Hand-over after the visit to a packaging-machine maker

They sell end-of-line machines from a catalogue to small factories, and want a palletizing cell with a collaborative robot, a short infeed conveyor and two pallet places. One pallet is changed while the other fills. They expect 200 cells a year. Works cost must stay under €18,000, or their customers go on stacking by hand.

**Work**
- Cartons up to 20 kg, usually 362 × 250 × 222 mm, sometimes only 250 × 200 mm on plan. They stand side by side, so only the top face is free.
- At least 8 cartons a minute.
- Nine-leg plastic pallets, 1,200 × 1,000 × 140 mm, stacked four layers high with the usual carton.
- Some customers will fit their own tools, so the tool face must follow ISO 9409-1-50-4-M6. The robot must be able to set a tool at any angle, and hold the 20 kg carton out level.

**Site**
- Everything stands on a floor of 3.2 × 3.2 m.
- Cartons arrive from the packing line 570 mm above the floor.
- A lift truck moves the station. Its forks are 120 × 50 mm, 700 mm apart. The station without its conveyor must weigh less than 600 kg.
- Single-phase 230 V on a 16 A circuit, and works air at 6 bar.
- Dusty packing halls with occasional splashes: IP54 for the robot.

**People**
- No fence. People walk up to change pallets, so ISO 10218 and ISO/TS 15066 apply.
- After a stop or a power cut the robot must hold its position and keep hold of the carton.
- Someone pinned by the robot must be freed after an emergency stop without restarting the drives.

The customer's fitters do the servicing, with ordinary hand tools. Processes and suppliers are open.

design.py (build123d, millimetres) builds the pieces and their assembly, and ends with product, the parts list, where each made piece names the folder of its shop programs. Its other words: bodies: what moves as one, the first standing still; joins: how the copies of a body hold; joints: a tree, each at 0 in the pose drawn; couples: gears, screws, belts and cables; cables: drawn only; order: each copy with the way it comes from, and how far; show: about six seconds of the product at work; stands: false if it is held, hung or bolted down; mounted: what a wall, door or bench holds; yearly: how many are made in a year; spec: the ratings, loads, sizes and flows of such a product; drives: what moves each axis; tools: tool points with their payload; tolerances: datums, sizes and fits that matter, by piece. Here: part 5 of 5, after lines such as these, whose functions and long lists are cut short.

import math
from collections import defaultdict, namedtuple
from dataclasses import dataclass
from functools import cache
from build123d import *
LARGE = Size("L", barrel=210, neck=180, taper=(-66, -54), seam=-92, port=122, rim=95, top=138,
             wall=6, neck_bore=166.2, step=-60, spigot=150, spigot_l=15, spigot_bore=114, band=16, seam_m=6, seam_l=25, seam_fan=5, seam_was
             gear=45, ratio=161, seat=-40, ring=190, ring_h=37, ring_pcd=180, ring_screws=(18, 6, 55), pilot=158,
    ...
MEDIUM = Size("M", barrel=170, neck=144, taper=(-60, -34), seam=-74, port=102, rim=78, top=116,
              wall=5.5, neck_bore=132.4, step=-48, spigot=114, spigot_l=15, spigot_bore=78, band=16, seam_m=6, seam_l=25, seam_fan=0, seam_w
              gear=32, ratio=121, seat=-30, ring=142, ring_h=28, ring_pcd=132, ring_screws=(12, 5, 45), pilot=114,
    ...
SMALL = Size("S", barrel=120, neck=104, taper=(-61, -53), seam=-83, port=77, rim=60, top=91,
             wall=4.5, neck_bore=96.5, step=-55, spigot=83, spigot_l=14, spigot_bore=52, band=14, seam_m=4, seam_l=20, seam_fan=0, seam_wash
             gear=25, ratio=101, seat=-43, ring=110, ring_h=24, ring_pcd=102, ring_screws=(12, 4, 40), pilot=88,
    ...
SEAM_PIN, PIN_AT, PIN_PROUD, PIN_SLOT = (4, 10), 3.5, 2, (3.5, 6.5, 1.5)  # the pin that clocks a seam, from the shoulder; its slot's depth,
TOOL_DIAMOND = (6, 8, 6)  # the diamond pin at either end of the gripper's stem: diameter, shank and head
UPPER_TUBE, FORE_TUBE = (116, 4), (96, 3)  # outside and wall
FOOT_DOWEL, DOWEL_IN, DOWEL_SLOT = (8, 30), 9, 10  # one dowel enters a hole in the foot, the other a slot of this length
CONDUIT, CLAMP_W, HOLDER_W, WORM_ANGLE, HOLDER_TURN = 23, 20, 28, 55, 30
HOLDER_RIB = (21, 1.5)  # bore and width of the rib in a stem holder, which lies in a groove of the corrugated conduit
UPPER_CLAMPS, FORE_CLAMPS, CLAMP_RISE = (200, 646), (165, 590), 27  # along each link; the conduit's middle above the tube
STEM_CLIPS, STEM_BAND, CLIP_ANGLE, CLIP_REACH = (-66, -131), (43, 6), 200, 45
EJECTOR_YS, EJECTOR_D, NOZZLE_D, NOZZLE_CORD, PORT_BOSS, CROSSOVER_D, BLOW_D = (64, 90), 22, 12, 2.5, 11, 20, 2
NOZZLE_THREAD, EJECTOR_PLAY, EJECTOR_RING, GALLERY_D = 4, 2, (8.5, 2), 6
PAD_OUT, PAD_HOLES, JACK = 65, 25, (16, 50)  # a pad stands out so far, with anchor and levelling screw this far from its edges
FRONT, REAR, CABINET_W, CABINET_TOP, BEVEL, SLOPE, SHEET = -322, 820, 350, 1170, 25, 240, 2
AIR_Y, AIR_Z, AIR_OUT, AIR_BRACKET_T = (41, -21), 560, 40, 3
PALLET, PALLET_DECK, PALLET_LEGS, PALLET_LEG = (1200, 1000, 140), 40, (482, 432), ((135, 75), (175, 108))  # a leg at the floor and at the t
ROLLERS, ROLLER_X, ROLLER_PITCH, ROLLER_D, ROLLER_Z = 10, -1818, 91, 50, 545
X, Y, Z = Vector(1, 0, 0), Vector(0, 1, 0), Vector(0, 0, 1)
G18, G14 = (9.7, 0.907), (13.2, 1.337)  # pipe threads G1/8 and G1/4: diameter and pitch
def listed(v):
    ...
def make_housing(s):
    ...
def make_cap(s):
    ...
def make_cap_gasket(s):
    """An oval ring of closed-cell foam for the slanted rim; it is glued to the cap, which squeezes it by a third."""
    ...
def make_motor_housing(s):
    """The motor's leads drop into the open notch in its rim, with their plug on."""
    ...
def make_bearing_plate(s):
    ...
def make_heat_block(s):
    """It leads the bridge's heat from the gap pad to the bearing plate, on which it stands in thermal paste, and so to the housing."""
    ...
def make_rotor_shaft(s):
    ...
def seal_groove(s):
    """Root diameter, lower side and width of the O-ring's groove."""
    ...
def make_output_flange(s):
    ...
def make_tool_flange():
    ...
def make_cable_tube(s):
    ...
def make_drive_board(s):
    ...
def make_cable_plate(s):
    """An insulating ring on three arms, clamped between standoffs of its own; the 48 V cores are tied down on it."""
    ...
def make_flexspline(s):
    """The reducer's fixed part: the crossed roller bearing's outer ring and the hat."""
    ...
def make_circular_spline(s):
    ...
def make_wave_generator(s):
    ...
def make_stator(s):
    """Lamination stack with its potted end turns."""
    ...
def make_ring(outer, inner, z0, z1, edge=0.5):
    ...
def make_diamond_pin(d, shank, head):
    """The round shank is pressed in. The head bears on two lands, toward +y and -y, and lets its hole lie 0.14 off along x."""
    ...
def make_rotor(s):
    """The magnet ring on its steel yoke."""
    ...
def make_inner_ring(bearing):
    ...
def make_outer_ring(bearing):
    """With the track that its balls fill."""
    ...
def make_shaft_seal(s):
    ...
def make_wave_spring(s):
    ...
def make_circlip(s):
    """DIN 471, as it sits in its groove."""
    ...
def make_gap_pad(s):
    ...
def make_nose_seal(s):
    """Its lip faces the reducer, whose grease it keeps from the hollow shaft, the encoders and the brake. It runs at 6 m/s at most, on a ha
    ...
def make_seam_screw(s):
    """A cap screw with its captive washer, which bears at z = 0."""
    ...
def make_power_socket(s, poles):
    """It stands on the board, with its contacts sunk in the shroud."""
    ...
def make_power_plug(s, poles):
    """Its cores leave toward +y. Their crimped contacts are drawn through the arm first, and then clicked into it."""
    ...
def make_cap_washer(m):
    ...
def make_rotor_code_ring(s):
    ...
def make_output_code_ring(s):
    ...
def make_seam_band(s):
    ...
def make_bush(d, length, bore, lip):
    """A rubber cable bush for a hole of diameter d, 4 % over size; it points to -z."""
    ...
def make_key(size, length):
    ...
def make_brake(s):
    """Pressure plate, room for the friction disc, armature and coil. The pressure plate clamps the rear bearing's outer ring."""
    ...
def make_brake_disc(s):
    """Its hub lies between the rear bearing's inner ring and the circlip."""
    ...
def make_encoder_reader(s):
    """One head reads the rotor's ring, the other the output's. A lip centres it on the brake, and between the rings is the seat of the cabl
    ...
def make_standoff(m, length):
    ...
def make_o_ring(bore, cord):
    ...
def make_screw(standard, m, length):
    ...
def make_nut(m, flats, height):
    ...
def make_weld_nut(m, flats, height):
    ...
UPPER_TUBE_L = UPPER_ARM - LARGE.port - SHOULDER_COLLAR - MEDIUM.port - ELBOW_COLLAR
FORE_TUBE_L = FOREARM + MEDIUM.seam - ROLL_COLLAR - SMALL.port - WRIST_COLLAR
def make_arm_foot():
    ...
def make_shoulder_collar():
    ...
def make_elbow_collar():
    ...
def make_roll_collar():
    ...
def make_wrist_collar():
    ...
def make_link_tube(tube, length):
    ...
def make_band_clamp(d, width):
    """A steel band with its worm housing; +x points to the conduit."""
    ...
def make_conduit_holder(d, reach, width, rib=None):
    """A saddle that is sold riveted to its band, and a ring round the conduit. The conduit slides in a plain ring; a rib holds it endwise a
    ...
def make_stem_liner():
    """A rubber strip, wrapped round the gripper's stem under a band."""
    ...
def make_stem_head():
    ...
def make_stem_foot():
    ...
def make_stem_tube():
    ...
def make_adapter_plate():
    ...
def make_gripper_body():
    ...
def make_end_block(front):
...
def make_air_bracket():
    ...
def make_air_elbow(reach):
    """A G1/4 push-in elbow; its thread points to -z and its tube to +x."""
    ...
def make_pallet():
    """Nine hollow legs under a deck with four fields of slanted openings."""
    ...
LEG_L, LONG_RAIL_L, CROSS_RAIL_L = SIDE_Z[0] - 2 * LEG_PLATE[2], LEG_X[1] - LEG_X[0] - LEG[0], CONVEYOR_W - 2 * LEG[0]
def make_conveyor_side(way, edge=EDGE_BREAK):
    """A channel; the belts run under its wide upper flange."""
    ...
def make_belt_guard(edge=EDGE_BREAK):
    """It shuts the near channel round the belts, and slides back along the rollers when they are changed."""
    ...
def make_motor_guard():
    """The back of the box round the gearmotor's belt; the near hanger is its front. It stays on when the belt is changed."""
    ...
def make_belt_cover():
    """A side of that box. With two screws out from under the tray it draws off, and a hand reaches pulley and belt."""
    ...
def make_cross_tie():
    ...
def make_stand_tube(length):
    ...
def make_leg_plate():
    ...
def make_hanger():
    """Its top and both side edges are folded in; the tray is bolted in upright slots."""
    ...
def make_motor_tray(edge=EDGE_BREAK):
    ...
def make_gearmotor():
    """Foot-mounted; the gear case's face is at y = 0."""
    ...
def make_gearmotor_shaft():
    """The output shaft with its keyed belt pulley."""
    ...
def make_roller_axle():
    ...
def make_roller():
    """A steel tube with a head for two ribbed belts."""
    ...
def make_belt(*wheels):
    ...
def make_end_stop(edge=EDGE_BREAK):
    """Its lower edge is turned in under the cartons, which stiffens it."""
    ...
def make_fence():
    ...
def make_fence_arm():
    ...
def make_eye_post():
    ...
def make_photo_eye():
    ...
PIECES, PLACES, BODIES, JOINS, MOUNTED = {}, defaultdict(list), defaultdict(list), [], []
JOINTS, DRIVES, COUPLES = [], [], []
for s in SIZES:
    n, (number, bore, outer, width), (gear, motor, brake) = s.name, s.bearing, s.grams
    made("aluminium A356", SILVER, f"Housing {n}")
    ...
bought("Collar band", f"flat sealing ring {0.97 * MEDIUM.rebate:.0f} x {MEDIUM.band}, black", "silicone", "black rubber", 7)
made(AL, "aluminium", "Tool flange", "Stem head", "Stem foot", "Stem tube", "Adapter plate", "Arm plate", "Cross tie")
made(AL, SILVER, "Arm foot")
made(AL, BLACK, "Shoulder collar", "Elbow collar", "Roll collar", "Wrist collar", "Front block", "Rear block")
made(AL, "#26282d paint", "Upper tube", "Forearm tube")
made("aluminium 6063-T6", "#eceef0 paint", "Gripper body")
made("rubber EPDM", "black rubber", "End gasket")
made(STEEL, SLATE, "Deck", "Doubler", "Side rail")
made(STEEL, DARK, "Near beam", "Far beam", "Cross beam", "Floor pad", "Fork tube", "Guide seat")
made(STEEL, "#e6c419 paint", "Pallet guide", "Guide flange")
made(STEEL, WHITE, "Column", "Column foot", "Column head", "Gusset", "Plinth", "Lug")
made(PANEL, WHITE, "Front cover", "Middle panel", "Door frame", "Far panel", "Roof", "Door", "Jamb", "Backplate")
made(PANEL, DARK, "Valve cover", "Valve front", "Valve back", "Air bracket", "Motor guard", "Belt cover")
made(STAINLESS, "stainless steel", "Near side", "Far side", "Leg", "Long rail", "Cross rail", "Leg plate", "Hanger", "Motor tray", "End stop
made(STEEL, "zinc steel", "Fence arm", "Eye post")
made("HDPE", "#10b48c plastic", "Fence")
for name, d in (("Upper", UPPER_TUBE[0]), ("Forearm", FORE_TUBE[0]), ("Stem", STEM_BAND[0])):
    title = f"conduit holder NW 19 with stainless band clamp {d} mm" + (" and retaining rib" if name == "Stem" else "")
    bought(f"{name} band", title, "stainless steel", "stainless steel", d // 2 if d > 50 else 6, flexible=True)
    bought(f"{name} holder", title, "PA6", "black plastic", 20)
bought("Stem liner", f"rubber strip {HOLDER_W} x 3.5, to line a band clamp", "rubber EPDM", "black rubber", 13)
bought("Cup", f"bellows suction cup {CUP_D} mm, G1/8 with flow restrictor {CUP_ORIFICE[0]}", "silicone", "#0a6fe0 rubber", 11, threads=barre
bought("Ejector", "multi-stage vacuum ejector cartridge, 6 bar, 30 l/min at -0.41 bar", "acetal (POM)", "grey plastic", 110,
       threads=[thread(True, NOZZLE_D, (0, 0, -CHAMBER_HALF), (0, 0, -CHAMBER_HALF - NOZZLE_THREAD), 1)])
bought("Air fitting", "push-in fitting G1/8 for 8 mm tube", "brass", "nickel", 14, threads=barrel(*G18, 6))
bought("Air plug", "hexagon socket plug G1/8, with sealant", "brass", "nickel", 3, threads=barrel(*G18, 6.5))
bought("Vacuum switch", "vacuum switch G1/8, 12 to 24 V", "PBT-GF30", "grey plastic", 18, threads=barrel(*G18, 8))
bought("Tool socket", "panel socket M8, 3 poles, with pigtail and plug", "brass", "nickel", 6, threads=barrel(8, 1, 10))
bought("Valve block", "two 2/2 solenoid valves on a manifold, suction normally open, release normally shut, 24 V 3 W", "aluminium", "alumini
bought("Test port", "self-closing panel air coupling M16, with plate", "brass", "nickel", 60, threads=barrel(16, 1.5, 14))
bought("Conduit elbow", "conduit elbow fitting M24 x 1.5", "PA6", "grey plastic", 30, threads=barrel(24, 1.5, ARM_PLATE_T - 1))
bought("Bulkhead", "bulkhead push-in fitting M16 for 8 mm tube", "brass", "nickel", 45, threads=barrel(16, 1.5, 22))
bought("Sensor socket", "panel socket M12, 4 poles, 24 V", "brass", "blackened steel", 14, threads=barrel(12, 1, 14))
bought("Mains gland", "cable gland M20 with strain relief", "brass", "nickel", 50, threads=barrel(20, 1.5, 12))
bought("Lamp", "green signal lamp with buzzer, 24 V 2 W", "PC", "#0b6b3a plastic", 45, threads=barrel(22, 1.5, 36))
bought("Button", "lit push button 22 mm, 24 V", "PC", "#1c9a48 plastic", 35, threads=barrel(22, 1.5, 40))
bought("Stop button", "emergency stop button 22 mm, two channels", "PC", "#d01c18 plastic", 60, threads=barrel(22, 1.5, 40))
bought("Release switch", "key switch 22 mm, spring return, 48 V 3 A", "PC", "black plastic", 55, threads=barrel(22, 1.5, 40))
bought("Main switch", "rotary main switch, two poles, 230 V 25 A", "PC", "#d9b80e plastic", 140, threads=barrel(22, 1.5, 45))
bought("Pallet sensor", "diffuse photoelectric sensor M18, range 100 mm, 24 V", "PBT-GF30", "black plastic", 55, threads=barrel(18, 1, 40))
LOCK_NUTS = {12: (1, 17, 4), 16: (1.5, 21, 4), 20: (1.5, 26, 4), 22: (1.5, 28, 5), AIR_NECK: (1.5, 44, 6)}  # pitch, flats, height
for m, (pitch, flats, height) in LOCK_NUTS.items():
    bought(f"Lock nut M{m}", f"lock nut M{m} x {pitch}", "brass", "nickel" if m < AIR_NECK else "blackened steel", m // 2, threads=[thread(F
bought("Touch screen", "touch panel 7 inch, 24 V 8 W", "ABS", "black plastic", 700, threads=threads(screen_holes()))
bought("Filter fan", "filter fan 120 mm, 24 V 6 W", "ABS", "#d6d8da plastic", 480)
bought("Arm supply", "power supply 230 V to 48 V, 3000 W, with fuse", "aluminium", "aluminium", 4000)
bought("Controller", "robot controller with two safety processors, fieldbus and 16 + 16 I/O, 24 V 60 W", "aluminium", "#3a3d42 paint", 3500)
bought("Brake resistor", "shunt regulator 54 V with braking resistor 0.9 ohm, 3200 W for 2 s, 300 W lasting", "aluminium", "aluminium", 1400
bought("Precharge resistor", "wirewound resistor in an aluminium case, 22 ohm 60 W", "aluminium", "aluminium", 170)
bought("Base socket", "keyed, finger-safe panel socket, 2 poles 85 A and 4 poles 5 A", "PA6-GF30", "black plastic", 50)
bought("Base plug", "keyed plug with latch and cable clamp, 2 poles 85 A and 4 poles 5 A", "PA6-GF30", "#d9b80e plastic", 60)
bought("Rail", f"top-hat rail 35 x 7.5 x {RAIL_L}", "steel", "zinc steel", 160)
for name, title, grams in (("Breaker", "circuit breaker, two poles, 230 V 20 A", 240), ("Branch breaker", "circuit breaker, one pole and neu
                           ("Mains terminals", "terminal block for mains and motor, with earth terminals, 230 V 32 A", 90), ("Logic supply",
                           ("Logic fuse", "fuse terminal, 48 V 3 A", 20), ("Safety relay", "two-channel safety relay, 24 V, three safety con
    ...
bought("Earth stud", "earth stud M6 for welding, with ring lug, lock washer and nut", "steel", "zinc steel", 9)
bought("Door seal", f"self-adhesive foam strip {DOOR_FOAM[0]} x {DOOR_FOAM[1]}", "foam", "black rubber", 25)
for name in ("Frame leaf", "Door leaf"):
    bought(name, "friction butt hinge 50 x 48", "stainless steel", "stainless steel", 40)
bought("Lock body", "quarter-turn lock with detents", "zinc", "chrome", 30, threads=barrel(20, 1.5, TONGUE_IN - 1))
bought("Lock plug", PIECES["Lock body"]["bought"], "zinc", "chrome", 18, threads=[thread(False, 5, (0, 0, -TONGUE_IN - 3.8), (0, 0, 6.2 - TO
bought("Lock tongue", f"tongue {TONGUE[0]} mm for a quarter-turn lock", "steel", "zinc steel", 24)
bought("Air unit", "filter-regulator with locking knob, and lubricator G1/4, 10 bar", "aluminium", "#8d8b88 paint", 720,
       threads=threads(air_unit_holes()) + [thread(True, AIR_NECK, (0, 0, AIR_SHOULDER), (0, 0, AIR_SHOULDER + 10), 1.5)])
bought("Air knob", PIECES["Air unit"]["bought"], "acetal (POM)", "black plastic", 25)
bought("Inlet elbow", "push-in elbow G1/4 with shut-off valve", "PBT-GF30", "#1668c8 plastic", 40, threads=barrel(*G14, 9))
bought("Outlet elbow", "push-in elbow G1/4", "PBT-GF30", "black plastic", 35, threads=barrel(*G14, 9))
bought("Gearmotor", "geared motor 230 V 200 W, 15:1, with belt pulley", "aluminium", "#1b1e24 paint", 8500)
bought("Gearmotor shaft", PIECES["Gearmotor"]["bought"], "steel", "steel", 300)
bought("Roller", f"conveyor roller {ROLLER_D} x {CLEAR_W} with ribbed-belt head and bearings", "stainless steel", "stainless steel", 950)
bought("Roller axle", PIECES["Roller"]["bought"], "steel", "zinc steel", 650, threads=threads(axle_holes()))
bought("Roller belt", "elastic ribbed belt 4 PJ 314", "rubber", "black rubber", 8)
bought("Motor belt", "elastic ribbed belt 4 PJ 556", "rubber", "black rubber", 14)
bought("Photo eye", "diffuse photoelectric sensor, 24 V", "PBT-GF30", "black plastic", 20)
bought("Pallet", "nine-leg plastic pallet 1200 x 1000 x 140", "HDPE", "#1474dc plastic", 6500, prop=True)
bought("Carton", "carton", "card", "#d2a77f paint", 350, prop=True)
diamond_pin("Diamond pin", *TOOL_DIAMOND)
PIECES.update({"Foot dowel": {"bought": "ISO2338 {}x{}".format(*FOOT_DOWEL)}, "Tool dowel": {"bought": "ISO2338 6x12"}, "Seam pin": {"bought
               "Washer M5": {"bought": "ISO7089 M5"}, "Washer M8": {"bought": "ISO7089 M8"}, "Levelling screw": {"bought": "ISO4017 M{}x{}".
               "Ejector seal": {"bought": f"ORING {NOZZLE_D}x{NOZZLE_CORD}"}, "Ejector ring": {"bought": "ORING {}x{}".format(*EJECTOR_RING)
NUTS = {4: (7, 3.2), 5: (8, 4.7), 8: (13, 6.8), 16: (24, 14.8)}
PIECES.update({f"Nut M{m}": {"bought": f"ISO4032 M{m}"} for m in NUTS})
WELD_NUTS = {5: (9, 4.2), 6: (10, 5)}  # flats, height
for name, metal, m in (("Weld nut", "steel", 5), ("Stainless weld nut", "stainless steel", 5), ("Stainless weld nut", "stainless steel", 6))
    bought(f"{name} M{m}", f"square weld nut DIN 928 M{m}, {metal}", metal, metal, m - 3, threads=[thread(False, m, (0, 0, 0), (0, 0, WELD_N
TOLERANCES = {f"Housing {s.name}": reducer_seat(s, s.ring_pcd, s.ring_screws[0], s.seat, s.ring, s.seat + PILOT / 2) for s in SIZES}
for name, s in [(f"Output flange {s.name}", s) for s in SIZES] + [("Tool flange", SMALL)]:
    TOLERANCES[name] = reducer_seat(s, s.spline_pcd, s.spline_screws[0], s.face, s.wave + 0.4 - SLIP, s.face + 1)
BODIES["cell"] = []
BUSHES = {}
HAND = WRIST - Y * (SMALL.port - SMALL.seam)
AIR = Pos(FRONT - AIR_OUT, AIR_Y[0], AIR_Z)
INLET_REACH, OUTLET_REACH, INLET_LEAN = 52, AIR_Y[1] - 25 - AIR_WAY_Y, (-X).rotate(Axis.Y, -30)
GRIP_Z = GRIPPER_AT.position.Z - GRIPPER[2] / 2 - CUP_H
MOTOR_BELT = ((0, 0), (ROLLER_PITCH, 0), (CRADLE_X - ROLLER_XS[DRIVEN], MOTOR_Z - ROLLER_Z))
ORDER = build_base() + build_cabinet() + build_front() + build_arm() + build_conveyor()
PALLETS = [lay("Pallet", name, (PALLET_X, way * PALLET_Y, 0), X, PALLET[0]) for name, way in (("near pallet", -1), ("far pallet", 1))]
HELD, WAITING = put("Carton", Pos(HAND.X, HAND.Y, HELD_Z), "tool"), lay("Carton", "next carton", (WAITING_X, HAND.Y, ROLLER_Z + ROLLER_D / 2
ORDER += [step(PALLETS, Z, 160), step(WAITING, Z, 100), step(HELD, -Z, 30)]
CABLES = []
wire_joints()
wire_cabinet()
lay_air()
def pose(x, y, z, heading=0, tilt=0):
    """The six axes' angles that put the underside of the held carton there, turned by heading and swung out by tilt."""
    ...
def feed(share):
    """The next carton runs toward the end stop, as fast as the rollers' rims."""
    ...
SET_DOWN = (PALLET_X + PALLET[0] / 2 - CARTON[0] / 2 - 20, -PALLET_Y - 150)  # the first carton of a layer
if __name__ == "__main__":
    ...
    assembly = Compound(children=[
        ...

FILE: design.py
        *[place * make_brake(LARGE) for place in PLACES["Brake L"]],  # Brake L
        *[place * make_brake_disc(LARGE) for place in PLACES["Brake disc L"]],  # Brake disc L
        *[place * make_encoder_reader(LARGE) for place in PLACES["Encoder reader L"]],  # Encoder reader L
        *[place * make_rotor_code_ring(LARGE) for place in PLACES["Rotor code ring L"]],  # Rotor code ring L
        *[place * make_output_code_ring(LARGE) for place in PLACES["Output code ring L"]],  # Output code ring L
        *[place * make_key(LARGE.key, LARGE.keys[0][1]) for place in PLACES["Gear key L"]],  # Gear key L
        *[place * make_key(LARGE.key, LARGE.keys[1][1]) for place in PLACES["Brake key L"]],  # Brake key L
        *[place * make_standoff(LARGE.post_m, LARGE.posts[0]) for place in PLACES["Board standoff L"]],  # Board standoff L
        *[place * make_standoff(LARGE.post_m, LARGE.posts[1]) for place in PLACES["Plate standoff L"]],  # Plate standoff L
        *[place * make_standoff(LARGE.post_m, LARGE.posts[2]) for place in PLACES["Cap standoff L"]],  # Cap standoff L
        *[place * make_o_ring(seal_groove(LARGE)[0], LARGE.cord) for place in PLACES["Neck seal L"]],  # Neck seal L
        *[place * make_diamond_pin(*LARGE.diamond) for place in PLACES["Drive dowel L"]],  # Drive dowel L
        *[place * make_nose_seal(LARGE) for place in PLACES["Nose seal L"]],  # Nose seal L
        *[place * make_heat_block(LARGE) for place in PLACES["Heat block L"]],  # Heat block L
        *[place * make_gap_pad(LARGE) for place in PLACES["Gap pad L"]],  # Gap pad L
        *[place * make_circlip(LARGE) for place in PLACES["Circlip L"]],  # Circlip L
        *[place * make_inner_ring(LARGE.tube_bearing) for place in PLACES["Tube bearing inner ring L"]],  # Tube bearing inner ring L
        *[place * make_outer_ring(LARGE.tube_bearing) for place in PLACES["Tube bearing outer ring L"]],  # Tube bearing outer ring L
        *[place * make_cap_washer(4) for place in PLACES["Cap washer M4"]],  # Cap washer M4
        *[place * make_seam_band(LARGE) for place in PLACES["Seam band L"]],  # Seam band L
        *[place * make_housing(MEDIUM) for place in PLACES["Housing M"]],  # Housing M
        *[place * make_cap(MEDIUM) for place in PLACES["Cap M"]],  # Cap M
        *[place * make_cap_gasket(MEDIUM) for place in PLACES["Cap gasket M"]],  # Cap gasket M
        *[place * make_motor_housing(MEDIUM) for place in PLACES["Motor housing M"]],  # Motor housing M
        *[place * make_bearing_plate(MEDIUM) for place in PLACES["Bearing plate M"]],  # Bearing plate M
        *[place * make_output_flange(MEDIUM) for place in PLACES["Output flange M"]],  # Output flange M
        *[place * make_cable_tube(MEDIUM) for place in PLACES["Cable tube M"]],  # Cable tube M
        *[place * make_rotor_shaft(MEDIUM) for place in PLACES["Rotor shaft M"]],  # Rotor shaft M
        *[place * make_drive_board(MEDIUM) for place in PLACES["Drive board M"]],  # Drive board M
        *[place * make_power_socket(MEDIUM, 2) for place in PLACES["Power socket M"]],  # Power socket M
        *[place * make_power_plug(MEDIUM, 2) for place in PLACES["Power plug M"]],  # Power plug M
        *[place * make_power_socket(MEDIUM, 3) for place in PLACES["Motor socket M"]],  # Motor socket M
        *[place * make_power_plug(MEDIUM, 3) for place in PLACES["Motor plug M"]],  # Motor plug M
        *[place * make_cable_plate(MEDIUM) for place in PLACES["Cable plate M"]],  # Cable plate M
        *[place * make_flexspline(MEDIUM) for place in PLACES["Flexspline M"]],  # Flexspline M
        *[place * make_circular_spline(MEDIUM) for place in PLACES["Circular spline M"]],  # Circular spline M
        *[place * make_wave_generator(MEDIUM) for place in PLACES["Wave generator M"]],  # Wave generator M
        *[place * make_stator(MEDIUM) for place in PLACES["Stator M"]],  # Stator M
        *[place * make_rotor(MEDIUM) for place in PLACES["Rotor M"]],  # Rotor M
        *[place * make_inner_ring(MEDIUM.bearing) for place in PLACES["Bearing inner ring M"]],  # Bearing inner ring M
        *[place * make_outer_ring(MEDIUM.bearing) for place in PLACES["Bearing outer ring M"]],  # Bearing outer ring M
        *[place * make_shaft_seal(MEDIUM) for place in PLACES["Shaft seal M"]],  # Shaft seal M
        *[place * make_wave_spring(MEDIUM) for place in PLACES["Wave spring M"]],  # Wave spring M
        *[place * make_brake(MEDIUM) for place in PLACES["Brake M"]],  # Brake M
        *[place * make_brake_disc(MEDIUM) for place in PLACES["Brake disc M"]],  # Brake disc M
        *[place * make_encoder_reader(MEDIUM) for place in PLACES["Encoder reader M"]],  # Encoder reader M
        *[place * make_rotor_code_ring(MEDIUM) for place in PLACES["Rotor code ring M"]],  # Rotor code ring M
        *[place * make_output_code_ring(MEDIUM) for place in PLACES["Output code ring M"]],  # Output code ring M
        *[place * make_key(MEDIUM.key, MEDIUM.keys[0][1]) for place in PLACES["Gear key M"]],  # Gear key M
        *[place * make_key(MEDIUM.key, MEDIUM.keys[1][1]) for place in PLACES["Brake key M"]],  # Brake key M
        *[place * make_standoff(MEDIUM.post_m, MEDIUM.posts[0]) for place in PLACES["Board standoff M"]],  # Board standoff M
        *[place * make_standoff(MEDIUM.post_m, MEDIUM.posts[1]) for place in PLACES["Plate standoff M"]],  # Plate standoff M
        *[place * make_standoff(MEDIUM.post_m, MEDIUM.posts[2]) for place in PLACES["Cap standoff M"]],  # Cap standoff M
        *[place * make_o_ring(seal_groove(MEDIUM)[0], MEDIUM.cord) for place in PLACES["Neck seal M"]],  # Neck seal M
        *[place * make_diamond_pin(*MEDIUM.diamond) for place in PLACES["Drive dowel M"]],  # Drive dowel M
        *[place * make_nose_seal(MEDIUM) for place in PLACES["Nose seal M"]],  # Nose seal M
        *[place * make_heat_block(MEDIUM) for place in PLACES["Heat block M"]],  # Heat block M
        *[place * make_gap_pad(MEDIUM) for place in PLACES["Gap pad M"]],  # Gap pad M
        *[place * make_circlip(MEDIUM) for place in PLACES["Circlip M"]],  # Circlip M
        *[place * make_inner_ring(MEDIUM.tube_bearing) for place in PLACES["Tube bearing inner ring M"]],  # Tube bearing inner ring M
        *[place * make_outer_ring(MEDIUM.tube_bearing) for place in PLACES["Tube bearing outer ring M"]],  # Tube bearing outer ring M
        *[place * make_seam_band(MEDIUM) for place in PLACES["Seam band M"]],  # Seam band M
        *[place * make_housing(SMALL) for place in PLACES["Housing S"]],  # Housing S
        *[place * make_cap(SMALL) for place in PLACES["Cap S"]],  # Cap S
        *[place * make_cap_gasket(SMALL) for place in PLACES["Cap gasket S"]],  # Cap gasket S
        *[place * make_motor_housing(SMALL) for place in PLACES["Motor housing S"]],  # Motor housing S
        *[place * make_bearing_plate(SMALL) for place in PLACES["Bearing plate S"]],  # Bearing plate S
        *[place * make_output_flange(SMALL) for place in PLACES["Output flange S"]],  # Output flange S
        *[place * make_cable_tube(SMALL) for place in PLACES["Cable tube S"]],  # Cable tube S
        *[place * make_rotor_shaft(SMALL) for place in PLACES["Rotor shaft S"]],  # Rotor shaft S
        *[place * make_drive_board(SMALL) for place in PLACES["Drive board S"]],  # Drive board S
        *[place * make_power_socket(SMALL, 2) for place in PLACES["Power socket S"]],  # Power socket S
        *[place * make_power_plug(SMALL, 2) for place in PLACES["Power plug S"]],  # Power plug S
        *[place * make_power_socket(SMALL, 3) for place in PLACES["Motor socket S"]],  # Motor socket S
        *[place * make_power_plug(SMALL, 3) for place in PLACES["Motor plug S"]],  # Motor plug S
        *[place * make_cable_plate(SMALL) for place in PLACES["Cable plate S"]],  # Cable plate S
        *[place * make_flexspline(SMALL) for place in PLACES["Flexspline S"]],  # Flexspline S
        *[place * make_circular_spline(SMALL) for place in PLACES["Circular spline S"]],  # Circular spline S
        *[place * make_wave_generator(SMALL) for place in PLACES["Wave generator S"]],  # Wave generator S
        *[place * make_stator(SMALL) for place in PLACES["Stator S"]],  # Stator S
        *[place * make_rotor(SMALL) for place in PLACES["Rotor S"]],  # Rotor S
        *[place * make_inner_ring(SMALL.bearing) for place in PLACES["Bearing inner ring S"]],  # Bearing inner ring S
        *[place * make_outer_ring(SMALL.bearing) for place in PLACES["Bearing outer ring S"]],  # Bearing outer ring S
        *[place * make_shaft_seal(SMALL) for place in PLACES["Shaft seal S"]],  # Shaft seal S
        *[place * make_wave_spring(SMALL) for place in PLACES["Wave spring S"]],  # Wave spring S
        *[place * make_brake(SMALL) for place in PLACES["Brake S"]],  # Brake S
        *[place * make_brake_disc(SMALL) for place in PLACES["Brake disc S"]],  # Brake disc S
        *[place * make_encoder_reader(SMALL) for place in PLACES["Encoder reader S"]],  # Encoder reader S
        *[place * make_rotor_code_ring(SMALL) for place in PLACES["Rotor code ring S"]],  # Rotor code ring S
        *[place * make_output_code_ring(SMALL) for place in PLACES["Output code ring S"]],  # Output code ring S
        *[place * make_key(SMALL.key, SMALL.keys[0][1]) for place in PLACES["Gear key S"]],  # Gear key S
        *[place * make_key(SMALL.key, SMALL.keys[1][1]) for place in PLACES["Brake key S"]],  # Brake key S
        *[place * make_standoff(SMALL.post_m, SMALL.posts[0]) for place in PLACES["Board standoff S"]],  # Board standoff S
        *[place * make_standoff(SMALL.post_m, SMALL.posts[1]) for place in PLACES["Plate standoff S"]],  # Plate standoff S
        *[place * make_standoff(SMALL.post_m, SMALL.posts[2]) for place in PLACES["Cap standoff S"]],  # Cap standoff S
        *[place * make_o_ring(seal_groove(SMALL)[0], SMALL.cord) for place in PLACES["Neck seal S"]],  # Neck seal S
        *[place * make_diamond_pin(*SMALL.diamond) for place in PLACES["Drive dowel S"]],  # Drive dowel S
        *[place * make_nose_seal(SMALL) for place in PLACES["Nose seal S"]],  # Nose seal S
        *[place * make_heat_block(SMALL) for place in PLACES["Heat block S"]],  # Heat block S
        *[place * make_gap_pad(SMALL) for place in PLACES["Gap pad S"]],  # Gap pad S
        *[place * make_circlip(SMALL) for place in PLACES["Circlip S"]],  # Circlip S
        *[place * make_inner_ring(SMALL.tube_bearing) for place in PLACES["Tube bearing inner ring S"]],  # Tube bearing inner ring S
        *[place * make_outer_ring(SMALL.tube_bearing) for place in PLACES["Tube bearing outer ring S"]],  # Tube bearing outer ring S
        *[place * make_cap_washer(3) for place in PLACES["Cap washer M3"]],  # Cap washer M3
        *[place * make_seam_band(SMALL) for place in PLACES["Seam band S"]],  # Seam band S
        *[place * make_seam_band(MEDIUM) for place in PLACES["Collar band"]],  # Collar band
        *[place * make_seam_screw(LARGE) for place in PLACES["Seam screw M6"]],  # Seam screw M6
        *[place * make_seam_screw(SMALL) for place in PLACES["Seam screw M4"]],  # Seam screw M4
        *[place * make_ring(SEAM_PIN[0], 0, 0, SEAM_PIN[1], 0.3) for place in PLACES["Seam pin"]],  # Seam pin
        *[place * make_tool_flange() for place in PLACES["Tool flange"]],  # Tool flange
        *[place * make_stem_head() for place in PLACES["Stem head"]],  # Stem head
        *[place * make_stem_foot() for place in PLACES["Stem foot"]],  # Stem foot
        *[place * make_stem_tube() for place in PLACES["Stem tube"]],  # Stem tube
        *[place * make_adapter_plate() for place in PLACES["Adapter plate"]],  # Adapter plate
        *[place * make_arm_plate() for place in PLACES["Arm plate"]],  # Arm plate
        *[place * make_cross_tie() for place in PLACES["Cross tie"]],  # Cross tie
        *[place * make_arm_foot() for place in PLACES["Arm foot"]],  # Arm foot
        *[place * make_shoulder_collar() for place in PLACES["Shoulder collar"]],  # Shoulder collar
        *[place * make_elbow_collar() for place in PLACES["Elbow collar"]],  # Elbow collar
        *[place * make_roll_collar() for place in PLACES["Roll collar"]],  # Roll collar
        *[place * make_wrist_collar() for place in PLACES["Wrist collar"]],  # Wrist collar
        *[place * make_end_block(True) for place in PLACES["Front block"]],  # Front block
        *[place * make_end_block(False) for place in PLACES["Rear block"]],  # Rear block
        *[place * make_link_tube(UPPER_TUBE, UPPER_TUBE_L) for place in PLACES["Upper tube"]],  # Upper tube
        *[place * make_link_tube(FORE_TUBE, FORE_TUBE_L) for place in PLACES["Forearm tube"]],  # Forearm tube
        *[place * make_gripper_body() for place in PLACES["Gripper body"]],  # Gripper body
        *[place * make_end_gasket() for place in PLACES["End gasket"]],  # End gasket
        *[place * make_deck() for place in PLACES["Deck"]],  # Deck
        *[place * make_doubler() for place in PLACES["Doubler"]],  # Doubler
        *[place * make_lug() for place in PLACES["Lug"]],  # Lug
        *[place * make_side_beam(-1) for place in PLACES["Near beam"]],  # Near beam
        *[place * make_side_beam(1) for place in PLACES["Far beam"]],  # Far beam
        *[place * make_cross_beam() for place in PLACES["Cross beam"]],  # Cross beam
        *[place * make_floor_pad() for place in PLACES["Floor pad"]],  # Floor pad
        *[place * make_pallet_guide() for place in PLACES["Pallet guide"]],  # Pallet guide
        *[place * make_plinth() for place in PLACES["Plinth"]],  # Plinth
        *[place * make_guide_flange() for place in PLACES["Guide flange"]],  # Guide flange
        *[place * make_guide_seat() for place in PLACES["Guide seat"]],  # Guide seat
        *[place * make_side_rail() for place in PLACES["Side rail"]],  # Side rail
        *[place * make_fork_tube() for place in PLACES["Fork tube"]],  # Fork tube
        *[place * make_column() for place in PLACES["Column"]],  # Column
        *[place * make_column_foot() for place in PLACES["Column foot"]],  # Column foot
        *[place * make_column_head() for place in PLACES["Column head"]],  # Column head
        *[place * make_gusset() for place in PLACES["Gusset"]],  # Gusset
        *[place * make_front_cover() for place in PLACES["Front cover"]],  # Front cover
        *[place * make_middle_panel() for place in PLACES["Middle panel"]],  # Middle panel
        *[place * make_side_panel(True) for place in PLACES["Door frame"]],  # Door frame
        *[place * make_side_panel(False) for place in PLACES["Far panel"]],  # Far panel
        *[place * make_roof() for place in PLACES["Roof"]],  # Roof
        *[place * make_door() for place in PLACES["Door"]],  # Door
        *[place * make_jamb() for place in PLACES["Jamb"]],  # Jamb
        *[place * make_backplate() for place in PLACES["Backplate"]],  # Backplate
        *[place * make_valve_cover() for place in PLACES["Valve cover"]],  # Valve cover
        *[place * make_valve_end(True) for place in PLACES["Valve front"]],  # Valve front
        *[place * make_valve_end(False) for place in PLACES["Valve back"]],  # Valve back
        *[place * make_air_bracket() for place in PLACES["Air bracket"]],  # Air bracket

        *[place * make_motor_guard() for place in PLACES["Motor guard"]],  # Motor guard
        *[place * make_belt_cover() for place in PLACES["Belt cover"]],  # Belt cover
        *[place * make_conveyor_side(1) for place in PLACES["Near side"]],  # Near side
        *[place * make_conveyor_side(-1) for place in PLACES["Far side"]],  # Far side
        *[place * make_stand_tube(LEG_L) for place in PLACES["Leg"]],  # Leg
        *[place * make_stand_tube(LONG_RAIL_L) for place in PLACES["Long rail"]],  # Long rail
        *[place * make_stand_tube(CROSS_RAIL_L) for place in PLACES["Cross rail"]],  # Cross rail
        *[place * make_leg_plate() for place in PLACES["Leg plate"]],  # Leg plate
        *[place * make_hanger() for place in PLACES["Hanger"]],  # Hanger
        *[place * make_motor_tray() for place in PLACES["Motor tray"]],  # Motor tray
        *[place * make_end_stop() for place in PLACES["End stop"]],  # End stop
        *[place * make_belt_guard() for place in PLACES["Belt guard"]],  # Belt guard
        *[place * make_fence_arm() for place in PLACES["Fence arm"]],  # Fence arm
        *[place * make_eye_post() for place in PLACES["Eye post"]],  # Eye post
        *[place * make_fence() for place in PLACES["Fence"]],  # Fence
        *[place * make_band_clamp(UPPER_TUBE[0], CLAMP_W) for place in PLACES["Upper band"]],  # Upper band
        *[place * make_conduit_holder(UPPER_TUBE[0], UPPER_TUBE[0] / 2 + CLAMP_RISE, CLAMP_W) for place in PLACES["Upper holder"]],  # Upper holder
        *[place * make_band_clamp(FORE_TUBE[0], CLAMP_W) for place in PLACES["Forearm band"]],  # Forearm band
        *[place * make_conduit_holder(FORE_TUBE[0], FORE_TUBE[0] / 2 + CLAMP_RISE, CLAMP_W) for place in PLACES["Forearm holder"]],  # Forearm holder
        *[place * make_band_clamp(*STEM_BAND) for place in PLACES["Stem band"]],  # Stem band
        *[place * make_conduit_holder(STEM_BAND[0], CLIP_REACH, STEM_BAND[1], HOLDER_RIB) for place in PLACES["Stem holder"]],  # Stem holder
        *[place * make_stem_liner() for place in PLACES["Stem liner"]],  # Stem liner
        *[place * make_cup() for place in PLACES["Cup"]],  # Cup
        *[place * make_ejector() for place in PLACES["Ejector"]],  # Ejector
        *[place * make_fitting(G18[0], 6) for place in PLACES["Air fitting"]],  # Air fitting
        *[place * make_air_plug() for place in PLACES["Air plug"]],  # Air plug
        *[place * make_vacuum_switch() for place in PLACES["Vacuum switch"]],  # Vacuum switch
        *[place * make_valve_block() for place in PLACES["Valve block"]],  # Valve block
        *[place * make_test_port() for place in PLACES["Test port"]],  # Test port
        *[place * make_conduit_elbow() for place in PLACES["Conduit elbow"]],  # Conduit elbow
        *[place * make_bulkhead() for place in PLACES["Bulkhead"]],  # Bulkhead
        *[place * make_panel_part(12, 14, (16, 3), (13, 9)) for place in PLACES["Sensor socket"]],  # Sensor socket
        *[place * make_panel_part(20, 12, (30, 6), (26, 22), (26, 28, 16), bore=11) for place in PLACES["Mains gland"]],  # Mains gland
        *[place * make_panel_part(22, 36, (44, 24), (41, 38), (41, 45, 34), (34, 50, 16)) for place in PLACES["Lamp"]],  # Lamp
        *[place * make_panel_part(22, 40, (29, 9), (23, 12)) for place in PLACES["Button"]],  # Button
        *[place * make_panel_part(22, 40, (29, 16), (40, 24), (40, 29, 28)) for place in PLACES["Stop button"]],  # Stop button
        *[place * make_panel_part(22, 40, (29, 9), (20, 18)) for place in PLACES["Release switch"]],  # Release switch
        *[place * make_main_switch() for place in PLACES["Main switch"]],  # Main switch
        *[place * make_panel_part(18, 40, (22, 3)) for place in PLACES["Pallet sensor"]],  # Pallet sensor
        *[place * make_nut(12, *LOCK_NUTS[12][1:]) for place in PLACES["Lock nut M12"]],  # Lock nut M12
        *[place * make_nut(16, *LOCK_NUTS[16][1:]) for place in PLACES["Lock nut M16"]],  # Lock nut M16
        *[place * make_nut(20, *LOCK_NUTS[20][1:]) for place in PLACES["Lock nut M20"]],  # Lock nut M20
        *[place * make_nut(22, *LOCK_NUTS[22][1:]) for place in PLACES["Lock nut M22"]],  # Lock nut M22
        *[place * make_nut(36, *LOCK_NUTS[36][1:]) for place in PLACES["Lock nut M36"]],  # Lock nut M36
        *[place * make_screen() for place in PLACES["Touch screen"]],  # Touch screen
        *[place * make_filter_fan() for place in PLACES["Filter fan"]],  # Filter fan
        *[place * make_unit("Arm supply") for place in PLACES["Arm supply"]],  # Arm supply
        *[place * make_unit("Controller") for place in PLACES["Controller"]],  # Controller
        *[place * make_unit("Brake resistor") for place in PLACES["Brake resistor"]],  # Brake resistor
        *[place * make_base_socket() for place in PLACES["Base socket"]],  # Base socket
        *[place * make_base_plug() for place in PLACES["Base plug"]],  # Base plug
        *[place * make_precharge_resistor() for place in PLACES["Precharge resistor"]],  # Precharge resistor
        *[place * make_rail() for place in PLACES["Rail"]],  # Rail
        *[place * make_rail_unit("Breaker") for place in PLACES["Breaker"]],  # Breaker
        *[place * make_rail_unit("Branch breaker") for place in PLACES["Branch breaker"]],  # Branch breaker
        *[place * make_rail_unit("Mains terminals") for place in PLACES["Mains terminals"]],  # Mains terminals
        *[place * make_rail_unit("Logic supply") for place in PLACES["Logic supply"]],  # Logic supply
        *[place * make_rail_unit("Safety relay") for place in PLACES["Safety relay"]],  # Safety relay
        *[place * make_rail_unit("Contactor") for place in PLACES["Contactor"]],  # Contactor
        *[place * make_rail_unit("Precharge relay") for place in PLACES["Precharge relay"]],  # Precharge relay
        *[place * make_rail_unit("Conveyor relay") for place in PLACES["Conveyor relay"]],  # Conveyor relay
        *[place * make_rail_unit("Logic fuse") for place in PLACES["Logic fuse"]],  # Logic fuse
        *[place * make_rail_unit("Terminal block") for place in PLACES["Terminal block"]],  # Terminal block
        *[place * make_earth_stud() for place in PLACES["Earth stud"]],  # Earth stud
        *[place * make_door_seal() for place in PLACES["Door seal"]],  # Door seal
        *[place * make_hinge_leaf(-1) for place in PLACES["Frame leaf"]],  # Frame leaf
        *[place * make_hinge_leaf(1) for place in PLACES["Door leaf"]],  # Door leaf
        *[place * make_lock_body() for place in PLACES["Lock body"]],  # Lock body
        *[place * make_lock_plug() for place in PLACES["Lock plug"]],  # Lock plug
        *[place * make_lock_tongue() for place in PLACES["Lock tongue"]],  # Lock tongue
        *[place * make_air_unit() for place in PLACES["Air unit"]],  # Air unit
        *[place * make_air_knob() for place in PLACES["Air knob"]],  # Air knob
        *[place * make_air_elbow(INLET_REACH) for place in PLACES["Inlet elbow"]],  # Inlet elbow
        *[place * make_air_elbow(OUTLET_REACH) for place in PLACES["Outlet elbow"]],  # Outlet elbow
        *[place * make_gearmotor() for place in PLACES["Gearmotor"]],  # Gearmotor
        *[place * make_gearmotor_shaft() for place in PLACES["Gearmotor shaft"]],  # Gearmotor shaft
        *[place * make_roller() for place in PLACES["Roller"]],  # Roller
        *[place * make_roller_axle() for place in PLACES["Roller axle"]],  # Roller axle
        *[place * make_belt((0, 0), (ROLLER_PITCH, 0)) for place in PLACES["Roller belt"]],  # Roller belt
        *[place * make_belt(*MOTOR_BELT) for place in PLACES["Motor belt"]],  # Motor belt
        *[place * make_photo_eye() for place in PLACES["Photo eye"]],  # Photo eye
        *[place * make_pallet() for place in PLACES["Pallet"]],  # Pallet
        *[place * make_carton() for place in PLACES["Carton"]],  # Carton
        *[place * make_ring(FOOT_DOWEL[0], 0, 0, FOOT_DOWEL[1]) for place in PLACES["Foot dowel"]],  # Foot dowel
        *[place * make_ring(6, 0, 0, 12) for place in PLACES["Tool dowel"]],  # Tool dowel
        *[place * make_diamond_pin(*TOOL_DIAMOND) for place in PLACES["Diamond pin"]],  # Diamond pin
        *[place * make_ring(10, 5.3, 0, 1, 0) for place in PLACES["Washer M5"]],  # Washer M5
        *[place * make_ring(16, 8.4, 0, 1.6, 0) for place in PLACES["Washer M8"]],  # Washer M8
        *[place * make_o_ring(NOZZLE_D, NOZZLE_CORD) for place in PLACES["Ejector seal"]],  # Ejector seal
        *[place * make_o_ring(*EJECTOR_RING) for place in PLACES["Ejector ring"]],  # Ejector ring
        *[place * make_panel_part(8, 10, (10, 3), (8, 10)) for place in PLACES["Tool socket"]],  # Tool socket
        *[place * make_nut(4, *NUTS[4]) for place in PLACES["Nut M4"]],  # Nut M4
        *[place * make_nut(5, *NUTS[5]) for place in PLACES["Nut M5"]],  # Nut M5
        *[place * make_nut(8, *NUTS[8]) for place in PLACES["Nut M8"]],  # Nut M8
        *[place * make_nut(16, *NUTS[16]) for place in PLACES["Nut M16"]],  # Nut M16
        *[place * make_screw("ISO4017", *JACK) for place in PLACES["Levelling screw"]],  # Levelling screw
        *[place * make_weld_nut(5, *WELD_NUTS[5]) for place in PLACES["Weld nut M5"]],  # Weld nut M5
        *[place * make_weld_nut(5, *WELD_NUTS[5]) for place in PLACES["Stainless weld nut M5"]],  # Stainless weld nut M5
        *[place * make_weld_nut(6, *WELD_NUTS[6]) for place in PLACES["Stainless weld nut M6"]],  # Stainless weld nut M6
        *[place * make_bush(*BUSHES["Cable bush 12x5"]) for place in PLACES["Cable bush 12x5"]],  # Cable bush 12x5
        *[place * make_bush(*BUSHES["Cable bush 22x60"]) for place in PLACES["Cable bush 22x60"]],  # Cable bush 22x60
        *[place * make_bush(*BUSHES["Cable bush 30x10"]) for place in PLACES["Cable bush 30x10"]],  # Cable bush 30x10
        *[place * make_bush(*BUSHES["Cable bush 50x10"]) for place in PLACES["Cable bush 50x10"]],  # Cable bush 50x10
        *[place * make_screw("ISO4762", 16, 50) for place in PLACES["Cap screw M16x50"]],  # Cap screw M16x50
        *[place * make_screw("ISO4762", 5, 10) for place in PLACES["Cap screw M5x10"]],  # Cap screw M5x10
        *[place * make_screw("ISO7380", 4, 10) for place in PLACES["Button screw M4x10"]],  # Button screw M4x10
        *[place * make_screw("ISO7380", 5, 12) for place in PLACES["Button screw M5x12"]],  # Button screw M5x12
        *[place * make_screw("ISO7380", 5, 10) for place in PLACES["Button screw M5x10"]],  # Button screw M5x10
        *[place * make_screw("ISO4762", 4, 16) for place in PLACES["Cap screw M4x16"]],  # Cap screw M4x16
        *[place * make_bush(*BUSHES["Cable bush 12x2"]) for place in PLACES["Cable bush 12x2"]],  # Cable bush 12x2
        *[place * make_screw("ISO4762", 4, 30) for place in PLACES["Cap screw M4x30"]],  # Cap screw M4x30
        *[place * make_screw("ISO4762", 6, 55) for place in PLACES["Cap screw M6x55"]],  # Cap screw M6x55
        *[place * make_screw("ISO4762", 8, 30) for place in PLACES["Cap screw M8x30"]],  # Cap screw M8x30
        *[place * make_screw("ISO4762", 4, 10) for place in PLACES["Cap screw M4x10"]],  # Cap screw M4x10
        *[place * make_screw("ISO4762", 4, 25) for place in PLACES["Cap screw M4x25"]],  # Cap screw M4x25
        *[place * make_screw("ISO4762", 5, 45) for place in PLACES["Cap screw M5x45"]],  # Cap screw M5x45
        *[place * make_screw("ISO4762", 5, 20) for place in PLACES["Cap screw M5x20"]],  # Cap screw M5x20
        *[place * make_screw("ISO4762", 3, 16) for place in PLACES["Cap screw M3x16"]],  # Cap screw M3x16
        *[place * make_screw("ISO4762", 3, 25) for place in PLACES["Cap screw M3x25"]],  # Cap screw M3x25
        *[place * make_screw("ISO4762", 4, 40) for place in PLACES["Cap screw M4x40"]],  # Cap screw M4x40
        *[place * make_screw("ISO4762", 3, 10) for place in PLACES["Cap screw M3x10"]],  # Cap screw M3x10
        *[place * make_screw("ISO4762", 12, 50) for place in PLACES["Cap screw M12x50"]],  # Cap screw M12x50
        *[place * make_screw("ISO4762", 6, 16) for place in PLACES["Cap screw M6x16"]],  # Cap screw M6x16
        *[place * make_screw("ISO10642", 5, 10) for place in PLACES["Countersunk screw M5x10"]],  # Countersunk screw M5x10
        *[place * make_screw("ISO10642", 4, 10) for place in PLACES["Countersunk screw M4x10"]],  # Countersunk screw M4x10
        *[place * make_screw("ISO4762", 6, 20) for place in PLACES["Cap screw M6x20"]],  # Cap screw M6x20
        *[place * make_screw("ISO4762", 4, 20) for place in PLACES["Cap screw M4x20"]],  # Cap screw M4x20
        *[place * make_screw("ISO7380", 4, 6) for place in PLACES["Button screw M4x6"]],  # Button screw M4x6
        *[place * make_screw("ISO4017", 8, 16) for place in PLACES["Bolt M8x16"]],  # Bolt M8x16
        *[place * make_screw("ISO4017", 12, 20) for place in PLACES["Bolt M12x20"]],  # Bolt M12x20
        *[place * make_screw("ISO4762", 6, 12) for place in PLACES["Cap screw M6x12"]],  # Cap screw M6x12
        *[place * make_screw("ISO7380", 6, 12) for place in PLACES["Button screw M6x12"]],  # Button screw M6x12
        *[place * make_screw("ISO7380", 6, 16) for place in PLACES["Button screw M6x16"]],  # Button screw M6x16
        *[place * make_screw("ISO7380", 5, 16) for place in PLACES["Button screw M5x16"]],  # Button screw M5x16
    ])

product = {
    "name": "Collaborative palletizing cell",
    "yearly": 200,
    "pieces": PIECES,
    "bodies": dict(BODIES),
    "joins": JOINS,
    "joints": JOINTS,
    "couples": COUPLES,
    "drives": DRIVES,
    "tools": [{"on": "Gripper body-1", "at": [HAND.X, HAND.Y, GRIP_Z], "payload_kg": 20}],  # the carton; 48 cups hold 890 N at -0.3 bar, three times its weight and acceleration
    # Rails. 230 V, 16 A: mains lead, mains terminals, main switch; a 20 A breaker feeds the arm supply, a 6 A breaker the logic supply and, by a safety contact and its own relay, the geared motor (200 W).
    #   Earth: from the mains terminals along the rail to studs on backplate, door, deck and front cover; supplies and geared motor have it in their leads, and the motor is bolted to the bare conveyor.
    #   48 V, 62 A, fused in the supply: two contactors in series, terminal block with the brake resistor; red and black harness cores by the base connector, then from board to board on keyed plugs.
    #     Precharge: with the first contactor closed, the timer relay charges the 3 mF of the boards through 22 ohm (2.2 A, 66 ms, 3.5 J); the second closes 0.5 s later, on less than 1 V.
    #     10 mm2 (75 A) as far as the elbow; behind each medium board's 40 A fuse 4 mm2; behind each small board's 15 A fuse 1.5 mm2. The controller plans each move within 2600 W, which leaves room for the losses on the 16 A circuit.
    #     Lowering and braking at peak torque feed back 2.2 kW at most, and 100 W in the mean; the shunt regulator takes that at 54 V.
    #   48 V, 3 A, from before the contactors: logic fuse, controller, a core of the violet cable. It feeds each board's logic, also after a stop, and returns by the black core.
    #   48 V for the brakes, from the same fuse: the auxiliary contacts of both contactors in series, orange wire, controller, another core of the violet cable. A stop cuts it twice.
    #   24 V, 10 A: logic supply; controller, safety relay, touch screen, lamp, buttons, fans (the lower blows in, the upper out), valves and sensors.
    #   12 V, 1 A, 5 V and 3.3 V: made on each drive board, for gate drivers, vacuum switch, encoders and processors.
    # Each joint's motor: the bridge on its drive board, by three orange cores (51, 28 and 12 A lasting, 71, 43 and 19 A at peak in sizes L, M and S); its thermistor by the white lead.
    #   At each axis' top speed the back EMF is 42 V at most.
    # Each brake: its switched 48 V and the board's low-side switch, by the blue lead; full voltage opens it, half holds it open, and it closes without power. Both processors read its coil back.
    #   To free a joint without drive power, the release key on the desk is held, which bridges the auxiliary contacts, and that joint's field on the touch screen is pressed; the controller tells its board over CAN.
    # Each pair of encoders: the board's BiSS input, by the grey lead.
    # The boards talk to the controller over CAN, by the violet cable; the last one's terminator is bridged. The vacuum switch: its cord, the tool socket, and the last board's tool plug.
    # A second processor on each board checks position, speed and current against the set limits; it shuts off bridge and brake, and reports to the controller's safety processors, which trip the safety relay.
    # Stop buttons, on the desk and at the infeed: both channels in series to the safety relay, by the yellow cables; it drops both contactors, with them the brakes, and the conveyor, and tells the controller.
    #   It resets only through both contactors' mirror contacts. The suction valve stays open.
    # Pallet sensors: the controller's inputs. Valves, lamp and conveyor relay: its outputs. Fans: 24 V at the terminal block.
    "cables": CABLES,
    "tolerances": TOLERANCES,
    "order": ORDER,
    "stands": False,
    "mounted": MOUNTED,
    "show": [{"move": {**pose(-950, -620, 1150, 45, 20), **feed(0.2)}, "seconds": 1.2},
             {"move": {**pose(*SET_DOWN, 750, 180), **feed(0.6)}, "seconds": 2},
             {"move": {**pose(*SET_DOWN, 300, 180), **feed(0.85)}, "seconds": 1.2},
             {"move": {**pose(*SET_DOWN, PALLET[2] + 1, 180), **feed(1)}, "seconds": 1},
             {"light": True, "seconds": 0.6}],
    "spec": {"grams": 525000,
             "volts": 230, "watts": 3500,
             "loads": [{"on": "Gripper body-1", "newtons": 300}, {"on": "End stop-1", "newtons": 300, "way": [1, 0, 0]}],
             "mates": [["Tool flange-1", "PCD 50"]],
             "flows": [{"of": "air", "bar": 6, "bore": 6, "in": listed(AIR.position + Y * (25 + INLET_REACH) + INLET_LEAN * 21), "out": [FRONT - AIR_OUT + 21, AIR_WAY_Y, AIR_Z]}]},
}
